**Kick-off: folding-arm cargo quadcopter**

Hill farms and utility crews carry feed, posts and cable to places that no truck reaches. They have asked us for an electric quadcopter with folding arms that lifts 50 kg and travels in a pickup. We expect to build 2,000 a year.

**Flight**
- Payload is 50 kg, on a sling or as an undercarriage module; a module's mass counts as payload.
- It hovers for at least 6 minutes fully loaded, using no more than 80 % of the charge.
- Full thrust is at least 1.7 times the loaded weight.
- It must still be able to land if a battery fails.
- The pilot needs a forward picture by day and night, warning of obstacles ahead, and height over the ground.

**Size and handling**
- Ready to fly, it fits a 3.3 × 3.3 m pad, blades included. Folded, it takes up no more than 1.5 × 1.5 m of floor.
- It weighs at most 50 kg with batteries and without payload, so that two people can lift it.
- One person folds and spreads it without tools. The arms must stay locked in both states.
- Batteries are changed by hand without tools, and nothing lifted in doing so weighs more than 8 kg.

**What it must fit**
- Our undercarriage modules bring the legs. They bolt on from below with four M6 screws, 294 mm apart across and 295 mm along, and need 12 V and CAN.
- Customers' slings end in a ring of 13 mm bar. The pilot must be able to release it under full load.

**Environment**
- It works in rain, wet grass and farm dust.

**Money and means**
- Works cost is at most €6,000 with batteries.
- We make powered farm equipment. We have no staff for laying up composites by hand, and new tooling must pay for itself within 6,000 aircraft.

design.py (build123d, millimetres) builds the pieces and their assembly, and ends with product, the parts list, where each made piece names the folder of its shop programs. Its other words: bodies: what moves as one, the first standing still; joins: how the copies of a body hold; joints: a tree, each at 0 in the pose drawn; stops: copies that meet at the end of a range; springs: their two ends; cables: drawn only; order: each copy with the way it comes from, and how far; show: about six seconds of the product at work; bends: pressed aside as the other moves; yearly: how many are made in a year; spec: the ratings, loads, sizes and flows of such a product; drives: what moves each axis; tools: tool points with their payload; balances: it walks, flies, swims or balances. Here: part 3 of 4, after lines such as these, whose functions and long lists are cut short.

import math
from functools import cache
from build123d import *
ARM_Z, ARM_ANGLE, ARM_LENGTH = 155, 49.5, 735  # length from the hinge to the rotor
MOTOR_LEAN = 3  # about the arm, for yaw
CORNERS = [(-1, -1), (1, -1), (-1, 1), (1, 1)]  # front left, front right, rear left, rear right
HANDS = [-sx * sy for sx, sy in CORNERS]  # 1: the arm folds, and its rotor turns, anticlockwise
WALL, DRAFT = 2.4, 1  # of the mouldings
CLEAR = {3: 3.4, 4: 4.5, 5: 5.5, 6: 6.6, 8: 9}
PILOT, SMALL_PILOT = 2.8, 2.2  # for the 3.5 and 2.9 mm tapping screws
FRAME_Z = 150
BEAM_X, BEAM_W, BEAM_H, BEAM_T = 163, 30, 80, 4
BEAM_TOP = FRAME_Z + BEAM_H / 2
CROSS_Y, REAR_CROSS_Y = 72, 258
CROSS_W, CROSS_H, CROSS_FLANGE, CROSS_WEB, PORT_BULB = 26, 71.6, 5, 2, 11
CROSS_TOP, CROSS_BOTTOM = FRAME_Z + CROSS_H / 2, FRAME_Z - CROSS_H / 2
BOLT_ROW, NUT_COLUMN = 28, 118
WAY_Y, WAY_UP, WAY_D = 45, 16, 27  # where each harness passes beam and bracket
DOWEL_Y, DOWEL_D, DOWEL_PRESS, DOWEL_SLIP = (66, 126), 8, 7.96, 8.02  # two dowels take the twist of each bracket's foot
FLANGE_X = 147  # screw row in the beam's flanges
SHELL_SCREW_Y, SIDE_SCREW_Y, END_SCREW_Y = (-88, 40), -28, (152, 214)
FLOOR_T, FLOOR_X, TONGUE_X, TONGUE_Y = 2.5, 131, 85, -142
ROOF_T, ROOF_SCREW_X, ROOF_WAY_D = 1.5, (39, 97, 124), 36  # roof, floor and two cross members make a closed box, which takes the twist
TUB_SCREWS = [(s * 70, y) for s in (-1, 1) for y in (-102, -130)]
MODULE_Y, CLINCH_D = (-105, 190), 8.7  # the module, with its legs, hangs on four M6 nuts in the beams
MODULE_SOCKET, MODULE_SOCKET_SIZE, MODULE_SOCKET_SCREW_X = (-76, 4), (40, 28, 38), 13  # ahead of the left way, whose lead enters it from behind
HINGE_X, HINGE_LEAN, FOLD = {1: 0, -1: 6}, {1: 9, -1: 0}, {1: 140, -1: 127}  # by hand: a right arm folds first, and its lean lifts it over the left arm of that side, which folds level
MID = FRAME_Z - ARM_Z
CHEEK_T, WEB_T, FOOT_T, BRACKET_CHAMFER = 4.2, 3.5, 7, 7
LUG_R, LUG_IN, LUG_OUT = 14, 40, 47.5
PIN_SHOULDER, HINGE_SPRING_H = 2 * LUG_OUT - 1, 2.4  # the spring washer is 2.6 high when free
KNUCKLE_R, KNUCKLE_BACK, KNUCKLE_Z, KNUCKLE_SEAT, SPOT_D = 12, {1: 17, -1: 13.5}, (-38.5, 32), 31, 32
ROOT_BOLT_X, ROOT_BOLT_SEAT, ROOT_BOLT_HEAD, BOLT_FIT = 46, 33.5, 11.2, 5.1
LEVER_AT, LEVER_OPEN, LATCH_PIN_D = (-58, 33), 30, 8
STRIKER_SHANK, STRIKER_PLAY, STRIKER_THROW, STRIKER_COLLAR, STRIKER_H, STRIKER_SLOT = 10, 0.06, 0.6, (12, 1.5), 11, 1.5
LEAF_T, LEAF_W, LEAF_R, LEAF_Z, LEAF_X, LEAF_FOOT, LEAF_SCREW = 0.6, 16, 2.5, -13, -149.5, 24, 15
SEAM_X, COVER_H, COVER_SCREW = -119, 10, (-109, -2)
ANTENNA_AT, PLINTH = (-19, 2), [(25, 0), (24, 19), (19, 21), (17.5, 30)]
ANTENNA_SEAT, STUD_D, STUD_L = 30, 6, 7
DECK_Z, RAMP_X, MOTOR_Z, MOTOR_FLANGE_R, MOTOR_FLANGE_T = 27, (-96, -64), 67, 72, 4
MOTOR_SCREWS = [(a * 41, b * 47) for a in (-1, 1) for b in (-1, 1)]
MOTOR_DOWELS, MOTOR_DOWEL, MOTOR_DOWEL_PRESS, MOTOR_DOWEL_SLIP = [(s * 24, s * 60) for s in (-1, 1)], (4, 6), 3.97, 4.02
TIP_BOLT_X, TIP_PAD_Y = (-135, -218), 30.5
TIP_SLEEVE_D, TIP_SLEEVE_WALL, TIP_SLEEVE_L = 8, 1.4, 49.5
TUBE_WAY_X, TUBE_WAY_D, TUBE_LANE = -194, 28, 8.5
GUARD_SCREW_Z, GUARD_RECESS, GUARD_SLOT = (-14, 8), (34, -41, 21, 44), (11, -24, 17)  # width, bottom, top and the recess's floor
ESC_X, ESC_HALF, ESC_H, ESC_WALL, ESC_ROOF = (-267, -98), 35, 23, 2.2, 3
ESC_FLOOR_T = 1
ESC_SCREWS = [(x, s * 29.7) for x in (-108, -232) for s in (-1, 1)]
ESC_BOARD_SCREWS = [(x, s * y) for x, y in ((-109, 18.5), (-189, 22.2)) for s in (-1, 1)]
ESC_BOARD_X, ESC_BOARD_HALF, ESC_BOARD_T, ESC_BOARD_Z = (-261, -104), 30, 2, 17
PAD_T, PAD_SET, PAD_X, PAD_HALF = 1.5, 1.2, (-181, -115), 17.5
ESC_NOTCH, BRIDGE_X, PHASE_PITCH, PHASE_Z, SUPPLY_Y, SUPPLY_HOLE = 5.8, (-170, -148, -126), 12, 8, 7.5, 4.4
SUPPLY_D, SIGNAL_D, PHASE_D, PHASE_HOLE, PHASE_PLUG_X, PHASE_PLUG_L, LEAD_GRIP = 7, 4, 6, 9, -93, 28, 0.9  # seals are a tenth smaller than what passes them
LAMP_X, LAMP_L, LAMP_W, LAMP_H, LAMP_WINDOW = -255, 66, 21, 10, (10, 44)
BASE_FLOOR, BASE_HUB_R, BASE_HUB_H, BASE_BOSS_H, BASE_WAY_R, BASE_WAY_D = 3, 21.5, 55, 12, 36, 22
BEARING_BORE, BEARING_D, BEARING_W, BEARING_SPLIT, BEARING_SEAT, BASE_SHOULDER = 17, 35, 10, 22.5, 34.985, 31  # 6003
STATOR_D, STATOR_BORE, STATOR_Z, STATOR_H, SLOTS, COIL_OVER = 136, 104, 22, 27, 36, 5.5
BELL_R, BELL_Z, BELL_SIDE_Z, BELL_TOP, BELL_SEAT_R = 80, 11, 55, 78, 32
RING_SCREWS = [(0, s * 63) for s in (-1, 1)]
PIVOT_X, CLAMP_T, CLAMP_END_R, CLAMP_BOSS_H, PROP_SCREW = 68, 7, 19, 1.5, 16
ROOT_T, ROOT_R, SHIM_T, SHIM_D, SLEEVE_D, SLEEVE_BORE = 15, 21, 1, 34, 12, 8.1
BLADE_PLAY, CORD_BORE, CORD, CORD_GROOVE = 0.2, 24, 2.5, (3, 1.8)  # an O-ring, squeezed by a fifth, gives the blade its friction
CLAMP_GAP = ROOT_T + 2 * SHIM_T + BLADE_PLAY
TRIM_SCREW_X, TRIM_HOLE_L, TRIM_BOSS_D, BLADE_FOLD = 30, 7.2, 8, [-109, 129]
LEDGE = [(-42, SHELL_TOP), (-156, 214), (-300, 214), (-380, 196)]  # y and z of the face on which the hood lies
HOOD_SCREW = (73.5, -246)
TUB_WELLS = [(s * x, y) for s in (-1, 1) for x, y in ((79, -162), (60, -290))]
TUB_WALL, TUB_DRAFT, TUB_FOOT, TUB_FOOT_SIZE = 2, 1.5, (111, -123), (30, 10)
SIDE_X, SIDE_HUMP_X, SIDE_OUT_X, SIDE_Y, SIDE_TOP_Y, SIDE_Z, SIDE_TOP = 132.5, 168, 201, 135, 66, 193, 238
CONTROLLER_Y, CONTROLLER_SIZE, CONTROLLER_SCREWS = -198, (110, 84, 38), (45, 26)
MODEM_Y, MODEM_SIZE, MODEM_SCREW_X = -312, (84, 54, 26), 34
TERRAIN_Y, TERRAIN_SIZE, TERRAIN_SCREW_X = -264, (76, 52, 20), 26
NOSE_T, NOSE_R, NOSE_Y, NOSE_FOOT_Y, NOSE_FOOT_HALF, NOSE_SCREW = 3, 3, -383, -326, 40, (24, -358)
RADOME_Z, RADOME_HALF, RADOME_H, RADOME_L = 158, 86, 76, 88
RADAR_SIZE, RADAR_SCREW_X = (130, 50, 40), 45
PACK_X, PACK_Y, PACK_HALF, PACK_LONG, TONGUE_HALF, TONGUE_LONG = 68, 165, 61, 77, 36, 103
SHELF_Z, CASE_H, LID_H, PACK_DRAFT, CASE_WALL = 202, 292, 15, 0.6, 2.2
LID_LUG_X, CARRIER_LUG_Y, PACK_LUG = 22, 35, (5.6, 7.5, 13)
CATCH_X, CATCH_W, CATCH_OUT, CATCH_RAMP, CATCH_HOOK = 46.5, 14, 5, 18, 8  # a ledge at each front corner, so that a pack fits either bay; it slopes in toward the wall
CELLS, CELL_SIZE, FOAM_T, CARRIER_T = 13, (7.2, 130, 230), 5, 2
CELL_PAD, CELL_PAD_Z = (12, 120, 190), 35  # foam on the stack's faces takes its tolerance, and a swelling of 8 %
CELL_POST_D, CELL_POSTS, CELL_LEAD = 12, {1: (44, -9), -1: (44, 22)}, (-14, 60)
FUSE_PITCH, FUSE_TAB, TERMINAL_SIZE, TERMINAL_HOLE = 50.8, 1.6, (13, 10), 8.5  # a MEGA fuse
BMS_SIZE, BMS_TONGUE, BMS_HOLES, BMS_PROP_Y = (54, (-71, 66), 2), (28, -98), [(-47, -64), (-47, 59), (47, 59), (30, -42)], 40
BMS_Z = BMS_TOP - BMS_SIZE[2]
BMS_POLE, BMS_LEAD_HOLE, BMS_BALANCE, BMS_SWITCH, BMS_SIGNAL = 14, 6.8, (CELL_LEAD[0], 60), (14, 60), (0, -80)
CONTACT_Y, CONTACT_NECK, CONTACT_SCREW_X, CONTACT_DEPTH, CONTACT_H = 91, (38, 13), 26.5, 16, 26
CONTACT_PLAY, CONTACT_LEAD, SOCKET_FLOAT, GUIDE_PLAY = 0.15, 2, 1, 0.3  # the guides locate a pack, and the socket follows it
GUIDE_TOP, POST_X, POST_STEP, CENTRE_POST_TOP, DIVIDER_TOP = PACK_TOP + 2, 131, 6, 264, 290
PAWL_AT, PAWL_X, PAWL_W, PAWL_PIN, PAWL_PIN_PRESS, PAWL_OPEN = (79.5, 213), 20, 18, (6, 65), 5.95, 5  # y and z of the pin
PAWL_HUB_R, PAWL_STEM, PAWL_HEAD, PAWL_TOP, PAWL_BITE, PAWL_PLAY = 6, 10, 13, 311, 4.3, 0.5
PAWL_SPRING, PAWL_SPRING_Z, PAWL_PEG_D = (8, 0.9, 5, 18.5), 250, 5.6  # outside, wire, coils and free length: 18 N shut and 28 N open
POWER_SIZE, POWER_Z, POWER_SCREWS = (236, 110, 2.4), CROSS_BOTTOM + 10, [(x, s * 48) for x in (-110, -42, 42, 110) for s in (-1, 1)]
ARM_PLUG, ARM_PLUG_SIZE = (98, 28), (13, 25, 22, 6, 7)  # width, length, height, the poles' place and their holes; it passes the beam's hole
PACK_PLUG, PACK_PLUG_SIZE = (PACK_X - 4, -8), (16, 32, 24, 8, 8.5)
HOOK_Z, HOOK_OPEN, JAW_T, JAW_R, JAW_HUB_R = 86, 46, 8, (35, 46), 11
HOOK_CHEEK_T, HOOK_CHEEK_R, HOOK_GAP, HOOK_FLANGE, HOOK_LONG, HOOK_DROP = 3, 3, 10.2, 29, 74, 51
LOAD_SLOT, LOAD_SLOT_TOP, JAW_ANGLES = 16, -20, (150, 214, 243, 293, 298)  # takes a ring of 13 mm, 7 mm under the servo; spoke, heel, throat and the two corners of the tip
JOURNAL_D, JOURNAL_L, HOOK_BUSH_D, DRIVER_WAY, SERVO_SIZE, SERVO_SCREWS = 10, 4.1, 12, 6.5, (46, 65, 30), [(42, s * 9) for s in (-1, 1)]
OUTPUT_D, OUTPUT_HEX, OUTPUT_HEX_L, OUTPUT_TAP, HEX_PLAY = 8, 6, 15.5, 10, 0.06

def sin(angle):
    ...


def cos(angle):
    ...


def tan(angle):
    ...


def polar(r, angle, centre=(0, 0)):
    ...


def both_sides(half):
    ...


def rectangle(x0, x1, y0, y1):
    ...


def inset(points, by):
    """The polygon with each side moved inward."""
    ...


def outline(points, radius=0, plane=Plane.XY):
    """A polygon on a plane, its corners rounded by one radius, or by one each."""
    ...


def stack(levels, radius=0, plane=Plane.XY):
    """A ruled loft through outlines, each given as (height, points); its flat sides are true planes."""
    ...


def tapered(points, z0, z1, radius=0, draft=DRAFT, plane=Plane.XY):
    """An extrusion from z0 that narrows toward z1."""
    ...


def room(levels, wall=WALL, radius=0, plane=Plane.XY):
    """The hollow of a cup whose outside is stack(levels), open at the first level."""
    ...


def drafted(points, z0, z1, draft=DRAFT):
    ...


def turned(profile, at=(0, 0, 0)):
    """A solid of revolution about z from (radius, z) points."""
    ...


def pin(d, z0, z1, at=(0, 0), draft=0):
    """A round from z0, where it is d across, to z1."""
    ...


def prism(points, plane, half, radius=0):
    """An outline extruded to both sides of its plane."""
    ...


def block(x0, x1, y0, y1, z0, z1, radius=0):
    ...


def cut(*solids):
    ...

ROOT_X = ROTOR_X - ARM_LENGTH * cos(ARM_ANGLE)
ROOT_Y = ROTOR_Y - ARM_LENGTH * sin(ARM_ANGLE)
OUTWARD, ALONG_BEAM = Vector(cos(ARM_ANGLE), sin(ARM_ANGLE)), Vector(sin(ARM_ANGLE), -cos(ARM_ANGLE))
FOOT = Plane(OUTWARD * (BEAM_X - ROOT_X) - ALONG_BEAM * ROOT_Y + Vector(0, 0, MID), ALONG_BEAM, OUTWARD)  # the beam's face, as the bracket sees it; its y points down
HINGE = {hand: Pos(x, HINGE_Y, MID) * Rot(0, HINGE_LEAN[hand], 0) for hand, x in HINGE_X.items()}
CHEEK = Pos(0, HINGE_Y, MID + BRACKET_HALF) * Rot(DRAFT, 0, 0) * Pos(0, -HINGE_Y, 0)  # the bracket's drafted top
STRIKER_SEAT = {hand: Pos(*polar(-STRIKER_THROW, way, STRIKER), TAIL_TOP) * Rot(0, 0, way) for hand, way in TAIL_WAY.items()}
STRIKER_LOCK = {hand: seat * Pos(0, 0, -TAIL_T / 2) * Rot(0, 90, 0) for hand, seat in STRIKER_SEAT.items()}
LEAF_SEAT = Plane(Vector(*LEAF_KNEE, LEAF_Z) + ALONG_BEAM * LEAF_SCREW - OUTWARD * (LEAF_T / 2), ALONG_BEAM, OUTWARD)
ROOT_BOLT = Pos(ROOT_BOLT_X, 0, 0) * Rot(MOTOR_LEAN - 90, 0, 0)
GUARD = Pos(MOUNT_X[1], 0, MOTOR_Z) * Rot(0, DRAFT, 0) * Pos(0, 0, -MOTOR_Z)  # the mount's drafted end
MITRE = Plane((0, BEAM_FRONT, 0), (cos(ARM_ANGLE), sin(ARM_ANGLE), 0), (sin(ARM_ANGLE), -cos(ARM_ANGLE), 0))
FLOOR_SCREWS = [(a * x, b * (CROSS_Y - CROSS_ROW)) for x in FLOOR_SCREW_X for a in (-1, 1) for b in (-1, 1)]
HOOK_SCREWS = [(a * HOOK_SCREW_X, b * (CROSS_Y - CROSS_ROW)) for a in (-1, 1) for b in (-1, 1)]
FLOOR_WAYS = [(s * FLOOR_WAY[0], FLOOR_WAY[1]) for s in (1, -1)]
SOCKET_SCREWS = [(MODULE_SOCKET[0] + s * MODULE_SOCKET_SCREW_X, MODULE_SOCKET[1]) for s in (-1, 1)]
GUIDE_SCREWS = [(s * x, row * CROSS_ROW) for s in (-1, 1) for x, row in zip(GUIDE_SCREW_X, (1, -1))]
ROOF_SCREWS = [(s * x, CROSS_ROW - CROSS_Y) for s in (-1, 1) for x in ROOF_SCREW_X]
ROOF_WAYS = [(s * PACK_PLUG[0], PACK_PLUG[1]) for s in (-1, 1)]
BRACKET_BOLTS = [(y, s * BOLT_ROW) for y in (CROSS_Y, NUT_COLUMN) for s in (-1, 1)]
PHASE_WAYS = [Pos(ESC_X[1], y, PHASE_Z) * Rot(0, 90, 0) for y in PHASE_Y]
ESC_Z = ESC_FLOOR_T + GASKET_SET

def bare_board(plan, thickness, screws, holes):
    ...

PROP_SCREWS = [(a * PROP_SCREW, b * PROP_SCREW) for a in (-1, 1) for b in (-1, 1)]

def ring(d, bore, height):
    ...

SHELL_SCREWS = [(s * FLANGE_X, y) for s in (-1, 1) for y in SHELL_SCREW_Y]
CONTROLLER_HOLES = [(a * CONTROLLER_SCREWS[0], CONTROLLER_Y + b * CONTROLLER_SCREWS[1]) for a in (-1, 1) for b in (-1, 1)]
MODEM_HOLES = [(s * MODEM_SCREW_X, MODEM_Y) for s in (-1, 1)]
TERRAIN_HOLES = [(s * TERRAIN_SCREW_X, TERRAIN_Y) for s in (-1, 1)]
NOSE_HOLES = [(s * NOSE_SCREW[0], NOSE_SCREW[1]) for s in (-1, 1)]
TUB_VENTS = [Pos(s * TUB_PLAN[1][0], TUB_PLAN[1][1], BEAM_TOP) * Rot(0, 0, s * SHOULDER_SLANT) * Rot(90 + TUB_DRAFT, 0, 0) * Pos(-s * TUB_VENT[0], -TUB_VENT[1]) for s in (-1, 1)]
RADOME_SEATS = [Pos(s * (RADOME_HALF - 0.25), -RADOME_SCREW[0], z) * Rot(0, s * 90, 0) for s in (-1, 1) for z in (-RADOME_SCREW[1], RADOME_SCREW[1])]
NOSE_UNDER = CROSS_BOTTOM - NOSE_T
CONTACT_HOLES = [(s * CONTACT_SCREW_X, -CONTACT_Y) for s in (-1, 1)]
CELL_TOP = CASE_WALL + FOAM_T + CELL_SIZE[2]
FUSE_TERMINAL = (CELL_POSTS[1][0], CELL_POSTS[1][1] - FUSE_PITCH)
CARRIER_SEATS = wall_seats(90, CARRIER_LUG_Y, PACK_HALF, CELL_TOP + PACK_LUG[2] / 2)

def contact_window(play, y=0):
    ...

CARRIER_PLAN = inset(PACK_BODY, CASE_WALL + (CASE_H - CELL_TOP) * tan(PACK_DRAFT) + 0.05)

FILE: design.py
@cache
def carrier_moulding():
    """Holds the cells down, keyed by their posts, and carries the board; the balance lead lies in an open notch."""
    top, (width, reach, height), face = BMS_Z - CELL_TOP, PACK_LUG, CARRIER_PLAN[1][0]
    with BuildPart() as carrier:
        add(tapered(CARRIER_PLAN, 0, CARRIER_T, 6, PACK_DRAFT))
        with PolarLocations(0, 2):
            add([tapered(rectangle(face - reach, face, y - width / 2, y + width / 2), 0, height, draft=PACK_DRAFT) for y in (-CARRIER_LUG_Y, CARRIER_LUG_Y)])
        add([pin(6.6, top, CARRIER_T / 2, at, -PACK_DRAFT) for at in BMS_HOLES])
        add([pin(3.6, top, CARRIER_T / 2, (0, s * BMS_PROP_Y), -PACK_DRAFT) for s in (-1, 1)])
        cut(*[pin(SMALL_PILOT + 0.1, top, top - 10, at, 0.6) for at in BMS_HOLES], *[pin(3.8, 0, top - 12, at, DRAFT) for at in BMS_HOLES])
        with Locations(*CELL_POSTS.values()):
            Hole(CELL_POST_D / 2 + 0.3)
        cut(Pos(*CELL_LEAD) * block(-5, 5, -5, 20, 0, CARRIER_T, 4))
    return carrier.part


def make_board_carrier():
    with BuildPart() as carrier:
        add(carrier_moulding())
        cut(*[Pos(0, 0, -CELL_TOP) * seat * pin(SMALL_PILOT, -12, 0) for seat in CARRIER_SEATS])
    return carrier.part


def make_cell_cushion():
    with BuildPart() as cushion:
        with BuildSketch():
            RectangleRounded(CELLS * CELL_SIZE[0], CELL_SIZE[1], 5)
        extrude(amount=FOAM_T)
    return cushion.part


def make_cell_pad():
    with BuildPart() as pad:
        with BuildSketch():
            RectangleRounded(*CELL_PAD[1:], 5)
        extrude(amount=CELL_PAD[0])
    return pad.part


BMS_PLAN = both_sides([(BMS_TONGUE[0], BMS_TONGUE[1]), (BMS_TONGUE[0], BMS_SIZE[1][0]), (BMS_SIZE[0], BMS_SIZE[1][0]), (BMS_SIZE[0], BMS_SIZE[1][1])])
BMS_LEADS = {pole: (pole * BMS_POLE, 2 - CONTACT_Y) for pole in (1, -1)}
BMS_POST_WAY = CELL_POST_D + 3


def make_battery_board():
    """The plus post passes through it to the fuse; the minus post is bolted to it from above."""
    return bare_board(BMS_PLAN, BMS_SIZE[2], BMS_HOLES, [*((at, BMS_LEAD_HOLE) for at in BMS_LEADS.values()), (FUSE_TERMINAL, TERMINAL_HOLE), (CELL_POSTS[1], BMS_POST_WAY), (CELL_POSTS[-1], 6.4)])


def make_battery_plug():
    """Bought: the pack's half of the blind-mating connector."""
    with BuildPart() as plug:
        add(block(-CONTACT_SCREW_X - 4.5, CONTACT_SCREW_X + 4.5, -8.5, 8.5, 0, CONTACT_H, 3))
        cut(Solid.extrude(outline(contact_window(CONTACT_PLAY), 2), (0, 0, CONTACT_DEPTH + 0.5)), *[pin(3, 0, 8, (x, 0)) for x, _ in CONTACT_HOLES])
    return plug.part


GUIDE_Z = CROSS_TOP + ROOF_T
DECK_H, GUIDE_OFFSET = SHELF_Z - GUIDE_Z, PACK_Y - CROSS_Y - CONTACT_Y


def make_bay_socket():
    """Bought: the aircraft's half; it floats and tilts under the guide's deck."""
    with BuildPart() as socket:
        extrude(outline(contact_window(0), 2), amount=DECK_H + CASE_WALL + CONTACT_DEPTH, dir=(0, 0, 1))
        chamfer(socket.edges().group_by(Axis.Z)[-1], CONTACT_LEAD - 0.1)
        add(block(-CONTACT_NECK[0] / 2 - 3, CONTACT_NECK[0] / 2 + 3, -9, 9, 0, DECK_H - WALL - 0.6, 2))
    return socket.part


PACK_TAPER = (CASE_H - GUIDE_Z) * tan(PACK_DRAFT) - GUIDE_PLAY  # how far the posts' feet stand inside the pack's top outline
POST_FRONT, POST_REAR = 1 - CROSS_W / 2, PACK_Y - PACK_LONG - CROSS_Y + PACK_TAPER
PAWL_POCKET = (POST_FRONT + 3, POST_REAR - 3)
PAWL_PIVOT = (PAWL_AT[0] - CROSS_Y, PAWL_AT[1] - GUIDE_Z)


def pocket_wall(side, z):
    """The y of a pawl pocket's drafted front (-1) or rear (1) wall, at a height over the guide's foot."""
    return PAWL_POCKET[side > 0] + side * (z - DECK_H) * tan(PACK_DRAFT)


@cache
def guide_moulding():
    """A deck on a cross member, with the posts between which the tongues slide down; +y faces the packs. The posts taper as the packs do."""
    top, middle, half, inner = GUIDE_TOP - GUIDE_Z, CENTRE_POST_TOP - GUIDE_Z, CROSS_W / 2 + 1, PACK_X - TONGUE_HALF + PACK_TAPER
    bar = drafted(rectangle(-POST_X - 0.8, POST_X + 0.8, -half, POST_REAR - 0.3), 0, DECK_H, 2)
    at_height = lambda plan, z, more=0.0: (z, inset(plan, z * tan(PACK_DRAFT) + more))
    centre, posts = rectangle(-inner, inner, POST_FRONT, POST_REAR), []
    for s in (-1, 1):
        plan, head = (rectangle(*sorted((s * (2 * PACK_X - inner), s * POST_X)), POST_FRONT, rear) for rear in (POST_REAR, POST_REAR - POST_STEP))
        posts.append([(0, plan), at_height(plan, middle - 8), at_height(head, middle + 4), at_height(head, top - 4), at_height(head, top, 2.4)])
    pockets = [rectangle(s * PAWL_X - PAWL_W / 2 - 0.2, s * PAWL_X + PAWL_W / 2 + 0.2, *PAWL_POCKET) for s in (-1, 1)]
    between = PAWL_X - PAWL_W / 2 - 2.8
    with BuildPart() as guide:
        add([stack(bar, 3), *(stack(post, 4) for post in posts), stack([(0, centre), at_height(centre, middle)], 2)])
        add(tapered(rectangle(-1.4, 1.4, POST_FRONT + 2, POST_REAR - 4), middle - 1, DIVIDER_TOP - GUIDE_Z))
        cut(room(bar, WALL, 3), *(room(post, 2.2, 4) for post in posts), tapered(rectangle(-between, between, POST_FRONT + WALL, POST_REAR - WALL), 0, middle - WALL, 1, PACK_DRAFT))
        cut(*[tapered(pocket, DECK_H, middle + 1, 0.5, -PACK_DRAFT) for pocket in pockets], *[pin(4, DECK_H - WALL, DECK_H, (s * PAWL_X, -4)) for s in (-1, 1)])
        for at in GUIDE_SCREWS:
            add(tapered(rectangle(at[0] - 6.2, at[0] + 6.2, *sorted((at[1] * 0.25, math.copysign(half - 1 + 2 * (at[1] > 0), at[1])))), 0, DECK_H - 1, draft=-DRAFT))
            cut(tapered(rectangle(at[0] - 4.2, at[0] + 4.2, *sorted((at[1] * 0.5, at[1] * 3))), WALL, DECK_H + 1, 2, -DRAFT), pin(CLEAR[4], 0, WALL, at))
        for s in (-1, 1):
            cut(Pos(s * PACK_X, GUIDE_OFFSET, DECK_H - WALL) * Solid.extrude(outline(contact_window(SOCKET_FLOAT), 2), (0, 0, WALL)))
            cut(prism([(s * PACK_X - 17, 0), (s * PACK_X + 17, 0), (s * PACK_X + 16, DECK_H - WALL), (s * PACK_X - 16, DECK_H - WALL)], Plane.XZ.offset(half), 3.5))
    return guide.part


def make_battery_guide():
    """Front and rear are alike; the front one takes the sockets and the pawls."""
    with BuildPart() as guide:
        add(guide_moulding())
        cut(Plane.YZ.location * pin(PAWL_PIN_PRESS, -PAWL_PIN[1] / 2 - 1, PAWL_PIN[1] / 2 + 1, PAWL_PIVOT))
    return guide.part


SPRING_UP = PAWL_SPRING_Z - PAWL_AT[1]
SPRING_ENDS = (pocket_wall(-1, PAWL_SPRING_Z - GUIDE_Z - PAWL_SPRING[0] / 2) - PAWL_PIVOT[0], PAWL_HUB_R - PAWL_STEM)  # from the pawl's pin


def make_battery_latch():
    """A pawl over the pack's ledge, drawn about its pin. The ledge's slope draws it shut under load; its back stops it shut, and the spring's peg open."""
    rest = CENTRE_POST_TOP - PAWL_AT[1] - 2
    back, front, top = pocket_wall(1, rest + PAWL_PIVOT[1]) - PAWL_PIVOT[0], SPRING_ENDS[1], PAWL_TOP - PAWL_AT[1]
    ledge, under = PACK_Y - PACK_LONG - CATCH_OUT - PAWL_AT[0], CASE_H + PAWL_PLAY - PAWL_AT[1]
    throat, tip = ledge - PAWL_PLAY, (ledge + PAWL_BITE, under - PAWL_BITE * tan(CATCH_HOOK))
    side = [(front, -PAWL_HUB_R), (PAWL_HUB_R, -PAWL_HUB_R), (PAWL_HUB_R, rest - 8), (back, rest), (throat, rest + 14), (throat, under), (ledge, under), tip, (tip[0], tip[1] + 3), (throat, top),
            (-PAWL_HEAD, top), (-PAWL_HEAD, under - 4), (front, rest - 4)]
    hollow = [(front + WALL, PAWL_HUB_R), (PAWL_HUB_R - WALL, PAWL_HUB_R), (PAWL_HUB_R - WALL, rest), (throat - WALL, rest + 13), (throat - WALL, under + 1), (throat, under + 4), (throat - 2, top - WALL),
              (WALL - PAWL_HEAD, top - WALL), (WALL - PAWL_HEAD, under - 3), (front + WALL, rest - 3)]
    peg = front - SPRING_ENDS[0] - (SPRING_UP + PAWL_PEG_D / 2) * sin(PAWL_OPEN)
    with BuildPart() as pawl:
        for s in (-1, 1):
            add(tapered(side, 0, s * PAWL_W / 2, [4.5, 5.2, 0, 0, 0, 0, 0, 0, 0, 4, 8, 6, 0], PACK_DRAFT, Plane.YZ))
            cut(tapered(hollow, s * 1.5, s * (PAWL_W / 2 + 1), [1, 1, 0, 0, 0, 0, 2, 5, 4, 0], -PACK_DRAFT, Plane.YZ))
        add(Pos(0, front, SPRING_UP) * Rot(90, 0, 0) * pin(PAWL_PEG_D, -1, peg))
        cut(*[Plane.YZ.location * pin(PAWL_PIN[0] + 0.15, 0, s * PAWL_W, draft=-PACK_DRAFT) for s in (-1, 1)])
    return pawl.part


def make_latch_spring():
    outside, wire, *_ = PAWL_SPRING
    return ring(outside, outside - 2 * wire, SPRING_ENDS[1] - SPRING_ENDS[0])


ARM_PLUGS = [Pos(sx * ARM_PLUG[0], sy * ARM_PLUG[1]) * Rot(0, 0, 90 - 90 * sy) for sx, sy in CORNERS]
PACK_PLUGS = [Pos(*at) * Rot(0, 0, -90) for at in ROOF_WAYS]


def plug_pole(plug, size, pole):
    """Plus (1) lies at the keyed end of every plug, and minus (-1) at the plain one."""
    return tuple((plug * Pos(0, pole * size[3])).position)[:2]


def make_power_board():
    pins = [(plug_pole(plug, size, pole), size[4]) for plugs, size in ((ARM_PLUGS, ARM_PLUG_SIZE), (PACK_PLUGS, PACK_PLUG_SIZE)) for plug in plugs for pole in (1, -1)]
    return bare_board(rectangle(-POWER_SIZE[0] / 2, POWER_SIZE[0] / 2, -POWER_SIZE[1] / 2, POWER_SIZE[1] / 2), POWER_SIZE[2], POWER_SCREWS, pins)


def power_plug(w, length, height, pole, hole):
    """Bought: a keyed two-pole plug in its board socket."""
    with BuildPart() as plug:
        extrude(outline([(-w / 2, -length / 2), (w / 2, -length / 2), (w / 2, length / 2 - 4), (w / 2 - 4, length / 2), (4 - w / 2, length / 2), (-w / 2, length / 2 - 4)], [3, 3, 1, 1, 1, 1]), amount=height, dir=(0, 0, 1))
        add([pin(hole - 0.3, -POWER_SIZE[2] - 1, 0, (0, s * pole)) for s in (-1, 1)])
    return plug.part


# ---- Load hook: a jaw that is concentric with its axis, so that the load doesn't turn the servo
HOOK_TOP = CROSS_BOTTOM - FLOOR_T - HOOK_Z
HOOK_CHEEK_PLAN = [(-HOOK_LONG, HOOK_TOP - 6), (-HOOK_LONG, -2), (-30, -HOOK_DROP), (-LOAD_SLOT / 2, -HOOK_DROP), (-LOAD_SLOT / 2, LOAD_SLOT_TOP), (LOAD_SLOT / 2, LOAD_SLOT_TOP), (LOAD_SLOT / 2, -HOOK_DROP), (30, -HOOK_DROP), (HOOK_LONG, -2), (HOOK_LONG, HOOK_TOP - 6)]
HOOK_CHEEK_RADII = [0, 10, 10, 4, 6, 6, 4, 10, 10, 0]


def make_hook_cheek():
    face, t = HOOK_GAP / 2, HOOK_CHEEK_T
    with BuildPart() as cheek:
        with BuildSketch(Plane.XZ):
            with BuildLine():
                FilletPolyline((HOOK_FLANGE, HOOK_TOP - t / 2), (face + t / 2, HOOK_TOP - t / 2), (face + t / 2, HOOK_TOP - 8), radius=HOOK_CHEEK_R + t / 2)
            trace(line_width=t)
        extrude(amount=HOOK_LONG, both=True)
        add(prism(HOOK_CHEEK_PLAN, Plane.YZ.offset(face + t / 2), t / 2, HOOK_CHEEK_RADII))
        with BuildSketch(Plane.YZ):
            Circle(HOOK_BUSH_D / 2)
            with Locations(*SERVO_SCREWS):
                Circle(CLEAR[3] / 2)
            with Locations(*[(-y, z) for y, z in SERVO_SCREWS]):  # in the far cheek, these let a key reach the servo's screws
                Circle(DRIVER_WAY / 2)
        extrude(amount=face + t, mode=Mode.SUBTRACT)
        cut(*[pin(CLEAR[5], HOOK_TOP - t, HOOK_TOP, at) for at in HOOK_SCREWS if at[0] > 0])
    return cheek.part


def jaw_face():
    (inner, outer), (spoke, heel, throat, chin, tip) = JAW_R, JAW_ANGLES
    with BuildSketch() as jaw:
        with BuildLine():
            Line(polar(JAW_HUB_R, spoke), polar(outer, heel))
            RadiusArc(polar(outer, heel), polar(outer, chin), -outer)
            Line(polar(outer, chin), polar(inner, tip))
            RadiusArc(polar(inner, tip), polar(inner, throat), inner)
            Line(polar(inner, throat), polar(JAW_HUB_R, throat))
            ThreePointArc(polar(JAW_HUB_R, throat), polar(JAW_HUB_R, 10), polar(JAW_HUB_R, spoke))
        make_face()
        fillet(jaw.vertices(), 2)
    return jaw.sketch


def hex_bore():
    with BuildSketch() as bore:
        RegularPolygon((OUTPUT_HEX + HEX_PLAY) / 2, 6, major_radius=False)
    return bore.sketch


def make_hook_jaw():
    with BuildPart() as jaw:
        extrude(jaw_face(), amount=JAW_T / 2, both=True)
        extrude(hex_bore(), amount=JAW_T / 2, both=True, mode=Mode.SUBTRACT)
    return jaw.part


def make_hook_journal():
    """One on each side of the jaw, on the servo's hexagon; they carry the load into the cheeks."""
    r = JOURNAL_D / 2
    with BuildPart() as journal:
        add(turned([(0, 0), (r - 0.4, 0), (r, 0.4), (r, JOURNAL_L), (0, JOURNAL_L)]))
        extrude(hex_bore(), amount=JOURNAL_L, mode=Mode.SUBTRACT)
    return journal.part


def make_hook_bush():
    """Bought: a flanged polymer bush."""
    with BuildPart() as bush:
        add(turned([(5.03, -1), (9, -1), (9, 0), (HOOK_BUSH_D / 2, 0), (HOOK_BUSH_D / 2, HOOK_CHEEK_T), (5.03, HOOK_CHEEK_T)]))
    return bush.part


def make_servo_case():
    depth, length, height = SERVO_SIZE
    with BuildPart() as case:
        add(prism(rectangle(-15, length - 15, -height / 2, height / 2), Plane.YZ.offset(depth / 2), depth / 2, 3))
        cut(Plane.YZ.location * pin(OUTPUT_D + 0.06, 0, 12), *[Plane.YZ.location * pin(3, 0, 8, at) for at in SERVO_SCREWS])
    return case.part


def make_servo_output():
    with BuildPart() as output:
        with BuildSketch():
            RegularPolygon(OUTPUT_HEX / 2, 6, major_radius=False)
        extrude(amount=OUTPUT_HEX_L)
        add(pin(OUTPUT_D, -12, 0))
        cut(pin(4, OUTPUT_HEX_L - OUTPUT_TAP, OUTPUT_HEX_L))
    return output.part


# ---- Standard parts
CAP_HEADS = {3: (5.5, 3, 2.5), 4: (7, 4, 3), 5: (8.5, 5, 4), 6: (10, 6, 5), 8: (13, 8, 6)}  # across, high, key
BUTTON_HEADS = {3: (5.7, 1.65, 2), 4: (7.6, 2.2, 2.5), 5: (9.5, 2.75, 3), 6: (10.5, 3.3, 4), 8: (14, 4.4, 5)}
LOCKNUTS = {4: (7, 3.2, 5), 5: (8, 4.7, 6.2), 6: (10, 5.2, 7), 8: (13, 6.8, 9.2)}  # across flats, hexagon, whole


@cache
def screw(d, length, button=False):
    """ISO 4762, or ISO 7380 with a button head."""
    across, high, key = (BUTTON_HEADS if button else CAP_HEADS)[d]
    head = [(across / 2, 0.15 * high), (0.45 * across, 0.4 * high), (0.2 * across + 0.2, high)] if button else [(across / 2, high - 0.3), (across / 2 - 0.3, high)]
    with BuildPart() as piece:
        add(turned([(0, -length), (d / 2 - 0.4, -length), (d / 2, 0.4 - length), (d / 2, 0), (across / 2, 0), *head, (0, high)]))
        with BuildSketch(Plane.XY.offset(high)):
            RegularPolygon(key / 2, 6, major_radius=False)
        extrude(amount=-0.55 * high, mode=Mode.SUBTRACT)
    return piece.part


@cache
def tapping_screw(length, d=3.5):
    with BuildPart() as piece:
        add(turned([(0, -length), (0.1 * d, -length), (d / 2, 0.8 * d - length), (d / 2, 0), (0.945 * d, 0), (0.945 * d, 0.48 * d), (0.63 * d, 0.83 * d), (0, 0.83 * d)]))
    return piece.part


@cache
def locknut(d):
    flats, hexagon, whole = LOCKNUTS[d]
    with BuildPart() as nut:
        with BuildSketch():
            RegularPolygon(flats / 2, 6, major_radius=False)
        extrude(amount=hexagon)
        add(pin(0.94 * flats, hexagon, whole, draft=20))
        Hole(d / 2)
    return nut.part


def dowel(d, length):
    with BuildPart() as piece:
        add(pin(d, 0, length))
        chamfer(piece.edges().filter_by(GeomType.CIRCLE), 0.4)
    return piece.part


def countersunk_screw(d, length):
    """ISO 10642."""
    with BuildPart() as piece:
        add(turned([(0, -length), (d / 2, -length), (d / 2, -0.62 * d), (1.12 * d, 0), (0, 0)]))
        with BuildSketch():
            RegularPolygon(BUTTON_HEADS[d][2] / 2, 6, major_radius=False)
        extrude(amount=-0.38 * d, mode=Mode.SUBTRACT)
    return piece.part


def grommet(hole, bore, wall, slit=None, drop=0.0):
    """With a slit, (across, along), a membrane closes it round the leads; drop makes a boot of it."""
    r, lip, floor = hole / 2, hole / 2 + 1.2, -1.2 - drop
    with BuildPart() as piece:
        add(turned([(bore / 2, floor), (lip - drop / 10, floor), (lip, 0), (r, 0), (r, wall), (lip, wall), (lip, wall + 1.2), (bore / 2, wall + 1.2)]))
        if slit:
            with BuildSketch(Plane.XY.offset(floor)):
                Circle(bore / 2 + 0.2)
                if any(slit):
                    RectangleRounded(*slit[::-1], min(slit) / 2 - 0.1, mode=Mode.SUBTRACT)
            extrude(amount=0.8)
    return piece.part


def make_clinch_nut():
    with BuildPart() as nut:
        add(turned([(3, -0.9), (CLINCH_D / 2, -0.9), (CLINCH_D / 2, 0), (5.5, 0), (5.5, 4), (3, 4)]))
    return nut.part


def make_spacer():
    """Bought: a hexagon spacer with a stud at its foot."""
    height = POWER_Z - CROSS_BOTTOM
    with BuildPart() as spacer:
        with BuildSketch():
            RegularPolygon(2.75, 6, major_radius=False)
        extrude(amount=height)
        add(pin(3, -4, 0))
        cut(pin(3, height - 7, height))
    return spacer.part


def shoulder_screw(d, length, head):
    """Its thread is 8 long and one size under its shoulder, which stands on z = 0."""
    with BuildPart() as piece:
        add(turned([(0, -8), (d / 2 - 0.5, -8), (d / 2 - 0.5, 0), (d / 2 - 0.01, 0), (d / 2 - 0.01, length), (head / 2, length), (head / 2, length + 3), (0, length + 3)]))
        with BuildSketch(Plane.XY.offset(length + 3)):
            RegularPolygon(d / 4, 6, major_radius=False)
        extrude(amount=-2, mode=Mode.SUBTRACT)
    return piece.part


def thin_nut(d, flats, height):
    with BuildPart() as nut:
        with BuildSketch():
            RegularPolygon(flats / 2, 6, major_radius=False)
        extrude(amount=height)
        Hole(d / 2)
    return nut.part


def o_ring(bore, cord):
    with BuildPart() as piece:
        Torus((bore + cord) / 2, cord / 2)
    return piece.part


# ---- Assembly: each copy is given its body, its place and its step of the order
PLACES, BODIES, ORDER, JOINS, JOINTS, STOPS, DRIVES, CABLES, BENDS, SPRINGS = {}, {"frame": []}, [], [], [], [], [], [], [], []
UP, DOWN = (0, 0, 1), (0, 0, -1)
FLIP = Rot(180, 0, 0)


def point(at, *p):
    return [round(v, 3) for v in (at * Pos(*p)).position]


def heading(at, *way):
    return [round(v, 5) for v in ((at * Pos(*way)).position - at.position).normalized()]


def place(body, name, at):
    PLACES.setdefault(name, []).append(at)
    BODIES.setdefault(body, []).append(copy := f"{name}-{len(PLACES[name])}")
    return copy


def put(steps, body, name, places, way=UP, travel=60, join=None):
    """Copies that come in along their own direction way; join: (the copy that holds them, how)."""
    places = places if isinstance(places, list) else [places]
    copies = [place(body, name, at) for at in places]
    for copy, at in zip(copies, places):
        step = {"put": [copy], "from": heading(at, *way), "travel": travel}
        if copy != copies[0] and steps[-1]["from"] == step["from"]:
            steps[-1]["put"].append(copy)
        else:
            steps.append(step)
    JOINS.extend([copy, *join] for copy in copies if join)
    return copies[0]


def put_group(steps, name, inner, way, travel):
    steps += [{"group": name, "steps": inner}, {"put": ["@" + name], "from": list(way), "travel": travel}]


def placed(name, piece):
    return [at * piece for at in PLACES[name]]


def cable(d, colour, *through):
    CABLES.append({"d": d, "finish": f"{colour} rubber", "through": [[body, point(at, *p), heading(at, *way)] for body, at, p, way in through]})


WORLD = Location()
ROOTS = [Pos(sx * ROOT_X, sy * ROOT_Y, ARM_Z) * Rot(0, 0, math.degrees(math.atan2(sy * sin(ARM_ANGLE), sx * cos(ARM_ANGLE)))) for sx, sy in CORNERS]
SIDES = ["front left", "front right", "rear left", "rear right"]
NEIGHBOURS = dict(zip(SIDES, SIDES[2:] + SIDES[:2]))


def handed(at, hand):
    """A place on a right-hand bracket, carried over to a bracket of either hand."""
    plane, flip = Plane(at), lambda v: (v.X, hand * v.Y, v.Z)
    return Plane(flip(plane.origin), flip(plane.x_dir), flip(plane.z_dir)).location


def hand_name(name, hand):
    return f"{name} {'right' if hand > 0 else 'left'}"


def build_beam(s):
    steps = []
    beam = put(steps, "frame", "Side beam", Pos(s * BEAM_X, 0, FRAME_Z) * Rot(0, 90 + 90 * s, 0))
    put(steps, "frame", "Module nut", [Pos(s * FLANGE_X, y, FRAME_Z - BEAM_H / 2 + BEAM_T) for y in MODULE_Y], travel=10, join=(beam, "press"))
    put_group(ORDER, hand_name("beam", s), steps, (s, 0, 0), 60)


def build_frame():
    build_beam(-1)
    put(ORDER, "frame", "Cross member", [Pos(0, y, FRAME_Z) for y in (-CROSS_Y, CROSS_Y, REAR_CROSS_Y)], (1, 0, 0))
    put(ORDER, "frame", "Web grommet", Pos(0, CROSS_WEB / 2 - CROSS_Y, FRAME_Z) * Rot(90, 0, 0), travel=20)
    put(ORDER, "frame", "Blind grommet", Pos(0, CROSS_Y - CROSS_WEB / 2, FRAME_Z) * Rot(-90, 0, 0), travel=20)
    build_beam(1)
    put(ORDER, "frame", "Frame screw", [Pos(a * BEAM_X, REAR_CROSS_Y, FRAME_Z + b * BOLT_ROW) * Rot(0, a * 90, 0) for a in (-1, 1) for b in (-1, 1)])
    for root, hand in zip(ROOTS, HANDS):
        foot = lambda y, z, out: root * handed(FOOT.location * Pos(y, z, out), hand)
        channel = put(ORDER, "frame", hand_name("Bracket", hand), root, (OUTWARD.X, hand * OUTWARD.Y, 0))
        put(ORDER, "frame", "Bracket dowel", [foot(y, 0, -BEAM_T) for y in DOWEL_Y], travel=30, join=(channel, "press"))
        put(ORDER, "frame", "Harness grommet", foot(WAY_Y, -WAY_UP, -BEAM_T), travel=30)
        put(ORDER, "frame", "Bracket screw", [foot(y, z, FOOT_T) for y, z in BRACKET_BOLTS if y == CROSS_Y])
        put(ORDER, "frame", "Bracket bolt", [foot(y, z, FOOT_T) for y, z in BRACKET_BOLTS if y == NUT_COLUMN], travel=30)
        put(ORDER, "frame", "Bracket nut", [foot(y, z, -BEAM_T) * FLIP for y, z in BRACKET_BOLTS if y == NUT_COLUMN], travel=70)
    for k, beam in enumerate(PLACES["Side beam"], 1):
        put(ORDER, "frame", "Beam cap", beam * MITRE.location, travel=30, join=(f"Side beam-{k}", "glue"))
    under = CROSS_BOTTOM - FLOOR_T
    put(ORDER, "frame", "Floor plate", Pos(0, 0, under), DOWN)
    put(ORDER, "frame", "Floor screw", [Pos(*at, under) * FLIP for at in FLOOR_SCREWS])
    put(ORDER, "frame", "Module socket", Pos(*MODULE_SOCKET, under) * FLIP)
    put(ORDER, "frame", "Unit screw", [Pos(*at, CROSS_BOTTOM) for at in SOCKET_SCREWS])
    put(ORDER, "frame", "Board spacer", [Pos(*at, CROSS_BOTTOM) for at in POWER_SCREWS])
    steps = []
    board = put(steps, "frame", "Power board", Pos(0, 0, POWER_Z))
    for name, plugs in (("Power plug", ARM_PLUGS), ("Pack plug", PACK_PLUGS)):
        put(steps, "frame", name, [Pos(0, 0, POWER_Z + POWER_SIZE[2]) * plug for plug in plugs], join=(board, "solder"))
    put_group(ORDER, "power board", steps, UP, 100)
    put(ORDER, "frame", "Board screw", [Pos(*at, POWER_Z + POWER_SIZE[2]) for at in POWER_SCREWS])

def build_hook():
    steps, axle, outer = [], Pos(0, 0, HOOK_Z), HOOK_GAP / 2 + HOOK_CHEEK_T
    along = axle * Rot(0, 90, 0)
    drive = axle * Plane.YZ.offset(outer).location * FLIP
    cheek = put(steps, "frame", "Hook cheek", axle)
    put(steps, "frame", "Hook bush", along * Pos(0, 0, HOOK_GAP / 2), DOWN, 20, (cheek, "press"))
    servo = [place("frame", "Servo case", axle * Pos(outer, 0, 0)), place("hook", "Servo output", drive)]
    steps.append({"put": servo, "from": [1, 0, 0], "travel": 40})
    put(steps, "frame", "Servo screw", [axle * Pos(HOOK_GAP / 2, *at) * Rot(0, -90, 0) for at in SERVO_SCREWS], travel=20)
    end = drive * Pos(0, 0, 2 * JOURNAL_L + JAW_T)
    put(steps, "hook", "Hook journal", drive, travel=30)
    put(steps, "hook", "Hook jaw", axle * Plane.YZ.location, DOWN, 30)
    put(steps, "hook", "Hook journal", end * FLIP, DOWN, 30)
    put(steps, "hook", "Output screw", end, travel=20)
    far = []
    cheek = put(far, "frame", "Hook cheek", axle * Rot(0, 0, 180))
    put(far, "frame", "Hook bush", along * FLIP * Pos(0, 0, HOOK_GAP / 2), DOWN, 20, (cheek, "press"))
    put_group(steps, "far cheek", far, (-1, 0, 0), 30)
    put_group(ORDER, "load hook", steps, DOWN, 60)
    put(ORDER, "frame", "Hook screw", [Pos(*at, HOOK_Z + HOOK_TOP - HOOK_CHEEK_T) * FLIP for at in HOOK_SCREWS])
    put(ORDER, "frame", "Floor grommet", [Pos(*at, CROSS_BOTTOM - FLOOR_T) for at in FLOOR_WAYS], DOWN, 20)
    JOINTS.append({"name": "load hook", "type": "hinge", "on": "frame", "moves": "hook", "at": [0, 0, HOOK_Z], "axis": [-1, 0, 0], "range": [0, HOOK_OPEN]})
    DRIVES.append({"joint": "load hook", "by": servo, "rated": 6, "peak": 15, "speed": 90})


def build_motor(steps, side, at):
    """The motor, as a group; gives its stator and its magnet ring."""
    arm, rotor, motor, bell = f"{side} arm", f"{side} rotor", [], []
    base = put(motor, arm, "Motor base", at)
    for z, way in ((0, -1), (BASE_HUB_H - BEARING_W, 1)):
        if way > 0:
            put(motor, rotor, "Bearing spacer", at * Pos(0, 0, BEARING_W))
        rings = [place(arm, "Bearing outer ring", at * Pos(0, 0, z)), place(rotor, "Bearing inner ring", at * Pos(0, 0, z))]
        motor.append({"put": rings, "from": heading(at, 0, 0, way), "travel": 30})
        JOINS.append([rings[0], base, "press"])
    put(motor, arm, "Motor grommet", at * Pos(-BASE_WAY_R, 0, 0), DOWN, 20)
    put(motor, arm, "Motor ring", at, travel=70)
    put(motor, arm, "Ring screw", [at * Pos(*p, BASE_FLOOR + 2) for p in RING_SCREWS])
    stator = put(motor, arm, "Stator", at * Pos(0, 0, STATOR_Z), join=(base, "glue"))
    cup = put(bell, rotor, "Motor bell", at)
    magnets = put(bell, rotor, "Magnet ring", at * Pos(0, 0, STATOR_Z - 1), DOWN, join=(cup, "glue"))
    put(bell, rotor, "Motor shaft", at, travel=90, join=(cup, "press"))
    put_group(motor, f"{side} bell", bell, heading(at, *UP), 80)
    put(motor, rotor, "Shaft retainer", at * FLIP, travel=20)
    put(motor, rotor, "Retainer screw", at * FLIP * Pos(0, 0, 2), travel=30)
    put_group(steps, f"{side} motor", motor, heading(at, *UP), 40)
    put(steps, arm, "Motor screw", [at * Pos(*p, -MOTOR_FLANGE_T) * FLIP for p in MOTOR_SCREWS], travel=30)
    return stator, magnets


def build_controller(steps, side, deck):
    arm, at, case = f"{side} arm", deck * Pos(0, 0, ESC_Z), []
    lid = put(case, arm, "Controller case", at)
    put(case, arm, "Lamp cap", at * Pos(LAMP_X, 0, ESC_H), travel=20, join=(lid, "glue"))
    put(case, arm, "Phase grommet", [at * way * FLIP for way in PHASE_WAYS], DOWN, 15)
    put(case, arm, "Thermal pad", at * Pos(0, 0, ESC_BOARD_Z + PAD_SET - PAD_T), DOWN, 30, (lid, "glue"))
    fitted = []
    board = put(fitted, arm, "Controller board", at * Pos(0, 0, ESC_BOARD_Z) * FLIP)
    put(fitted, arm, "Controller socket", at * Pos(TUBE_WAY_X, 0, ESC_BOARD_Z - ESC_BOARD_T) * FLIP, travel=20, join=(board, "solder"))
    put_group(case, f"{side} controller board", fitted, heading(at, *DOWN), 30)
    put(case, arm, "Controller board screw", [at * Pos(*p, ESC_BOARD_Z - ESC_BOARD_T) * FLIP for p in ESC_BOARD_SCREWS], travel=30)
    put(steps, arm, "Controller floor", deck)
    put(steps, arm, "Controller gasket", deck * Pos(0, 0, ESC_FLOOR_T))
    put_group(steps, f"{side} controller", case, heading(at, *UP), 60)
    put(steps, arm, "Controller screw", [deck * Pos(*p, ESC_FLOOR_T) for p in ESC_SCREWS])
    put(steps, arm, "Phase plug", at * Pos(PHASE_PLUG_X, 0, PHASE_Z))


def build_arm(side, root, hand):
    arm, latch, steps = f"{side} arm", f"{side} latch", []
    on = lambda at: root * handed(at, hand)
    tube = root * Rot(hand * MOTOR_LEAN, 0, 0)
    tip, hinge = tube * Pos(ARM_LENGTH, 0, 0), on(HINGE[hand])
    channel = f"{hand_name('Bracket', hand)}-{1 + side.startswith('rear')}"
    socket = put(steps, arm, hand_name("Arm socket", hand), root)
    put(steps, arm, "Hinge bush", [hinge * turn * Pos(0, 0, KNUCKLE_SEAT) for turn in (WORLD, FLIP)], travel=30, join=(socket, "press"))
    striker = put(steps, arm, "Striker", on(STRIKER_SEAT[hand]), travel=30)
    put(steps, arm, "Striker screw", on(STRIKER_LOCK[hand] * Pos(0, 0, (STRIKER_SHANK - STRIKER_PLAY) / 2 + 5)), travel=20)
    put(steps, arm, "Arm tube", tube, (1, 0, 0), join=(socket, "glue"))
    put(steps, arm, "Tip sleeve", [tip * Pos(x, TIP_SLEEVE_L / 2, 0) * Rot(90, 0, 0) for x in TIP_BOLT_X])
    put(steps, arm, "Root bolt", on(ROOT_BOLT * Pos(0, 0, ROOT_BOLT_SEAT)), travel=80)
    put(steps, arm, "Harness plug", tip * Pos(TUBE_WAY_X, 0, 0), travel=30)
    mount = put(steps, arm, "Motor mount", tip, DOWN, 110)
    put(steps, arm, "Motor dowel", [tip * Pos(*at, MOTOR_Z - MOTOR_FLANGE_T) for at in MOTOR_DOWELS], travel=10, join=(mount, "press"))
    put(steps, arm, "Tip bolt", [tip * Pos(x, hand * TIP_PAD_Y, 0) * Rot(-hand * 90, 0, 0) for x in TIP_BOLT_X], travel=80)
    put(steps, arm, "Tip nut", [tip * Pos(x, -hand * TIP_PAD_Y, 0) * Rot(hand * 90, 0, 0) for x in TIP_BOLT_X], travel=20)
    build_controller(steps, side, tip * Pos(0, 0, DECK_Z))
    motor = build_motor(steps, side, tip * Pos(0, 0, MOTOR_Z))
    put(steps, arm, "Tip guard", tip * GUARD, (1, 0, 0), 30)
    put(steps, arm, "Guard screw", [tip * GUARD * Pos(WALL, 0, z) * Rot(0, 90, 0) for z in GUARD_SCREW_Z], travel=90)

    leaf = put(ORDER, "frame", "Safety catch", root * Pos(0, 0, LEAF_Z) * (WORLD if hand > 0 else FLIP), (OUTWARD.X, OUTWARD.Y, 0))
    put(ORDER, "frame", "Catch screw", on(LEAF_SEAT.location * Pos(0, 0, LEAF_T)), travel=30)
    put_group(ORDER, arm, steps, heading(root, 0, hand, 0), 140)
    put(ORDER, "frame", "Hinge pin", hinge * Pos(0, 0, LUG_OUT), travel=120)
    put(ORDER, "frame", "Hinge spring", hinge * FLIP * Pos(0, 0, LUG_OUT), travel=20)
    put(ORDER, "frame", "Hinge nut", hinge * FLIP * Pos(0, 0, LUG_OUT + HINGE_SPRING_H), travel=20)
    pivot = on(Pos(*LEVER_AT, MID))
    lever = put(ORDER, latch, "Latch lever", pivot * (WORLD if hand > 0 else FLIP), (-0.55, 0.83, 0), 90)
    ORDER[-1]["turn"] = {"at": point(pivot), "axis": [0, 0, -hand], "angle": LEVER_OPEN - 1}
    put(ORDER, "frame", "Latch pin", pivot * Pos(0, 0, -42), travel=100, join=(channel, "press"))
    put(ORDER, "frame", hand_name("Bracket cover", hand), on(CHEEK))
    put(ORDER, "frame", "Cover screw", on(CHEEK * Pos(*COVER_SCREW, WALL)))
    put(ORDER, "frame", "Satellite antenna" if side.startswith("front") else "Radio antenna", on(CHEEK * Pos(*ANTENNA_AT, ANTENNA_SEAT)))

    JOINTS.append({"name": f"{side} latch", "type": "hinge", "on": "frame", "moves": latch, "at": point(pivot), "axis": [0, 0, -hand], "range": [0, LEVER_OPEN], "holds_by": [leaf, lever]})
    # The latch holds the spread and the folded arm; between them the spring washer does, set to 12 N m against 5 N m of weight
    beside = NEIGHBOURS[side]
    first = laid_back(side) if hand > 0 else {**laid_back(beside), f"{beside} latch": LEVER_OPEN, f"{beside} fold": FOLD[1]}
    JOINTS.append({"name": f"{side} fold", "type": "hinge", "on": "frame", "moves": arm, "at": point(hinge), "axis": heading(hinge, 0, 0, hand), "range": [0, FOLD[hand]],
                   "after": {f"{side} latch": LEVER_OPEN, **first}, "holds_by": [lever, striker]})
    JOINTS.append({"name": f"{side} rotor", "type": "hinge", "on": arm, "moves": f"{side} rotor", "at": point(tip, 0, 0, MOTOR_Z), "axis": heading(tip, 0, 0, hand)})
    DRIVES.append({"joint": f"{side} rotor", "by": list(motor), "rated": 20, "peak": 35, "speed": 2300 * 6})
    STOPS.extend([{"joint": f"{side} fold", "at": 0, "between": [socket, channel]}, {"joint": f"{side} fold", "at": FOLD[hand], "between": [socket, channel]},
                  {"joint": f"{side} latch", "at": 0, "between": [lever, striker]}, {"joint": f"{side} latch", "at": LEVER_OPEN, "between": [lever, channel]}])
    BENDS.append([leaf, lever])
    return tip


def laid_back(side, angle=90):
    """Both blades of a rotor, folded toward the body."""
    return {f"{side} blade 1": angle, f"{side} blade 2": -angle}


def build_propeller(side, tip, hand):
    rotor, steps = f"{side} rotor", []
    hub = tip * Pos(0, 0, MOTOR_Z + BELL_TOP) * Rot(0, 0, hand * 90)
    pivots = [hub * Rot(0, 0, turn) * Pos(PIVOT_X, 0, CLAMP_T) for turn in (0, 180)]
    put(steps, rotor, "Clamp base", hub)
    put(steps, rotor, "Blade sleeve", pivots, travel=20)
    for k, at in enumerate(pivots, 1):
        put(steps, rotor, "Blade washer", at, travel=20)
        turn, middle, shots = "CCW" if hand > 0 else "CW", at * Pos(0, 0, SHIM_T + ROOT_T / 2), []
        spar = put(shots, f"{side} blade {k}", f"Blade spar {turn}", middle)
        blade = put(shots, f"{side} blade {k}", f"Blade {turn}", middle, join=(spar, "overmould"))
        put_group(steps, f"{side} blade {k}", shots, heading(at, *UP), 30)
        put(steps, f"{side} blade {k}", "Trim screw", at * Pos(TRIM_SCREW_X, 0, SHIM_T + ROOT_T), travel=20)
        shim = put(steps, rotor, "Blade washer", at * Pos(0, 0, SHIM_T + ROOT_T), travel=20)
        put(steps, rotor, "Blade O-ring", at * Pos(0, 0, CLAMP_GAP + (CORD_GROOVE[1] - BLADE_PLAY) / 2), travel=20)
        JOINTS.append({"name": f"{side} blade {k}", "type": "hinge", "on": rotor, "moves": f"{side} blade {k}", "at": point(at), "axis": heading(at, 0, 0, hand), "range": BLADE_FOLD, "holds_by": [shim, blade]})
    cap = hub * Pos(0, 0, CLAMP_T + CLAMP_GAP)
    put(steps, rotor, "Clamp cap", cap, travel=20)
    put(steps, rotor, "Clamp screw", cap * Pos(0, 0, CLAMP_T - 1), travel=30)
    put(steps, rotor, "Blade bolt", [at * Pos(0, 0, CLAMP_GAP + CLAMP_T + CLAMP_BOSS_H) for at in pivots])
    put(steps, rotor, "Blade nut", [at * Pos(0, 0, -CLAMP_T) * FLIP for at in pivots], travel=20)
    put_group(ORDER, f"{side} propeller", steps, heading(hub, *UP), 60)
    put(ORDER, rotor, "Propeller screw", [cap * Pos(*p, CLAMP_T - 3) for p in PROP_SCREWS])


def build_nose():
    steps, floor = [], CROSS_BOTTOM + TUB_WALL
    put(steps, "frame", "Nose tub", WORLD)
    put(steps, "frame", "Breather", [at * FLIP for at in TUB_VENTS], DOWN, 15)
    put(steps, "frame", "Terrain radar", Pos(0, TERRAIN_Y, CROSS_BOTTOM) * FLIP, travel=30)
    put(steps, "frame", "Unit screw", [Pos(*at, floor) for at in TERRAIN_HOLES], travel=90)
    put(steps, "frame", "Flight controller", Pos(0, CONTROLLER_Y, floor), travel=90)
    put(steps, "frame", "Modem", Pos(0, MODEM_Y, floor), travel=90)
    put(steps, "frame", "Unit screw", [Pos(*at, CROSS_BOTTOM) * FLIP for at in CONTROLLER_HOLES + MODEM_HOLES], travel=30)
    radar, plate = [], Pos(0, NOSE_Y - NOSE_T, RADOME_Z)
    behind = lambda x, z: Pos(x, NOSE_Y, RADOME_Z + z) * Rot(-90, 0, 0)
    put(radar, "frame", "Nose bracket", WORLD)
    put(radar, "frame", "Obstacle radar", plate * Rot(90, 0, 0), travel=30)
    put(radar, "frame", "Unit screw", [behind(s * RADAR_SCREW_X, 0) for s in (-1, 1)], travel=20)
    put(radar, "frame", "Radome", plate, (0, -1, 0), 100)
    put(radar, "frame", "Sunk screw", [plate * seat for seat in RADOME_SEATS], travel=20)
    put_group(steps, "radar", radar, (0, -1, 0), 70)
    put(steps, "frame", "Camera", Pos(0, 0, NOSE_UNDER), DOWN, 40)
    put(steps, "frame", "Camera screw", [Pos(*at, floor) for at in NOSE_HOLES], travel=90)
    put_group(ORDER, "nose", steps, UP, 100)
    put(ORDER, "frame", "Tub screw", [Pos(*at, floor) for at in TUB_SCREWS], travel=90)
    put(ORDER, "frame", "Tub nut", [Pos(*at, CROSS_BOTTOM - FLOOR_T) * FLIP for at in TUB_SCREWS], travel=20)


def build_covers():
    put(ORDER, "frame", "Roof plate", Pos(0, 0, CROSS_TOP))
    put(ORDER, "frame", "Roof grommet", [Pos(*at, GUIDE_Z) * FLIP for at in ROOF_WAYS], DOWN, 20)
    put(ORDER, "frame", "Cover screw", [Pos(*at, GUIDE_Z) for at in ROOF_SCREWS])
    guides, steps, pawls = [Pos(0, CROSS_Y, GUIDE_Z), Pos(0, REAR_CROSS_Y, CROSS_TOP) * Rot(0, 0, 180)], [], {}
    put(ORDER, "frame", "Bay socket", [guides[0] * Pos(s * PACK_X, GUIDE_OFFSET, 0) for s in (-1, 1)])
    guide = put(steps, "frame", "Battery guide", guides[0])
    for side, s in (("left", -1), ("right", 1)):
        body, at, pawl = f"{side} battery latch", Pos(s * PAWL_X, *PAWL_AT), []
        pawls[side] = put(pawl, body, "Battery latch", at)
        spring = put(pawl, "frame", "Latch spring", at * Pos(0, SPRING_ENDS[1], SPRING_UP) * Rot(90, 0, 0), travel=20)
        put_group(steps, body, pawl, UP, 70)
        SPRINGS.append({"copy": spring, "from": ["frame", point(at, 0, SPRING_ENDS[0], SPRING_UP)], "to": [body, point(at, 0, SPRING_ENDS[1], SPRING_UP)]})
        JOINTS.append({"name": body, "type": "hinge", "on": "frame", "moves": body, "at": point(at), "axis": [1, 0, 0], "range": [0, PAWL_OPEN]})
        STOPS.extend({"joint": body, "at": angle, "between": [pawls[side], guide]} for angle in (0, PAWL_OPEN))
    put(steps, "frame", "Pawl pin", Pos(-PAWL_PIN[1] / 2, *PAWL_AT) * Rot(0, 90, 0), travel=66, join=(guide, "press"))
    put_group(ORDER, "front guide", steps, UP, 60)
    put(ORDER, "frame", "Battery guide", guides[1])
    put(ORDER, "frame", "Guide screw", [guide * Pos(*at, WALL) for guide in guides for at in GUIDE_SCREWS], travel=140)
    put(ORDER, "frame", "Upper shell", WORLD, travel=120)
    put(ORDER, "frame", "Cover screw", [Pos(*at, SIDE_Z) for at in SHELL_SCREWS])
    put(ORDER, "frame", "Tapping screw", [Pos(*at, BEAM_TOP - WALL) * FLIP for at in TUB_WELLS], travel=100)
    put(ORDER, "frame", "Hood", WORLD)
    put(ORDER, "frame", "Tapping screw", [Pos(s * HOOD_SCREW[0], HOOD_SCREW[1], LEDGE[1][1] + WALL) for s in (-1, 1)])
    for s in (-1, 1):
        put(ORDER, "frame", hand_name("Side cover", s), Pos(0, 0, SIDE_Z))
        put(ORDER, "frame", "Side cover screw", Pos(s * FLANGE_X, SIDE_SCREW_Y, SIDE_Z + WALL))
        put(ORDER, "frame", hand_name("Beam cover", s), Pos(0, 0, BEAM_TOP))
        put(ORDER, "frame", "Cover screw", [Pos(s * FLANGE_X, y, BEAM_TOP + WALL) for y in END_SCREW_Y], travel=100)
    return pawls
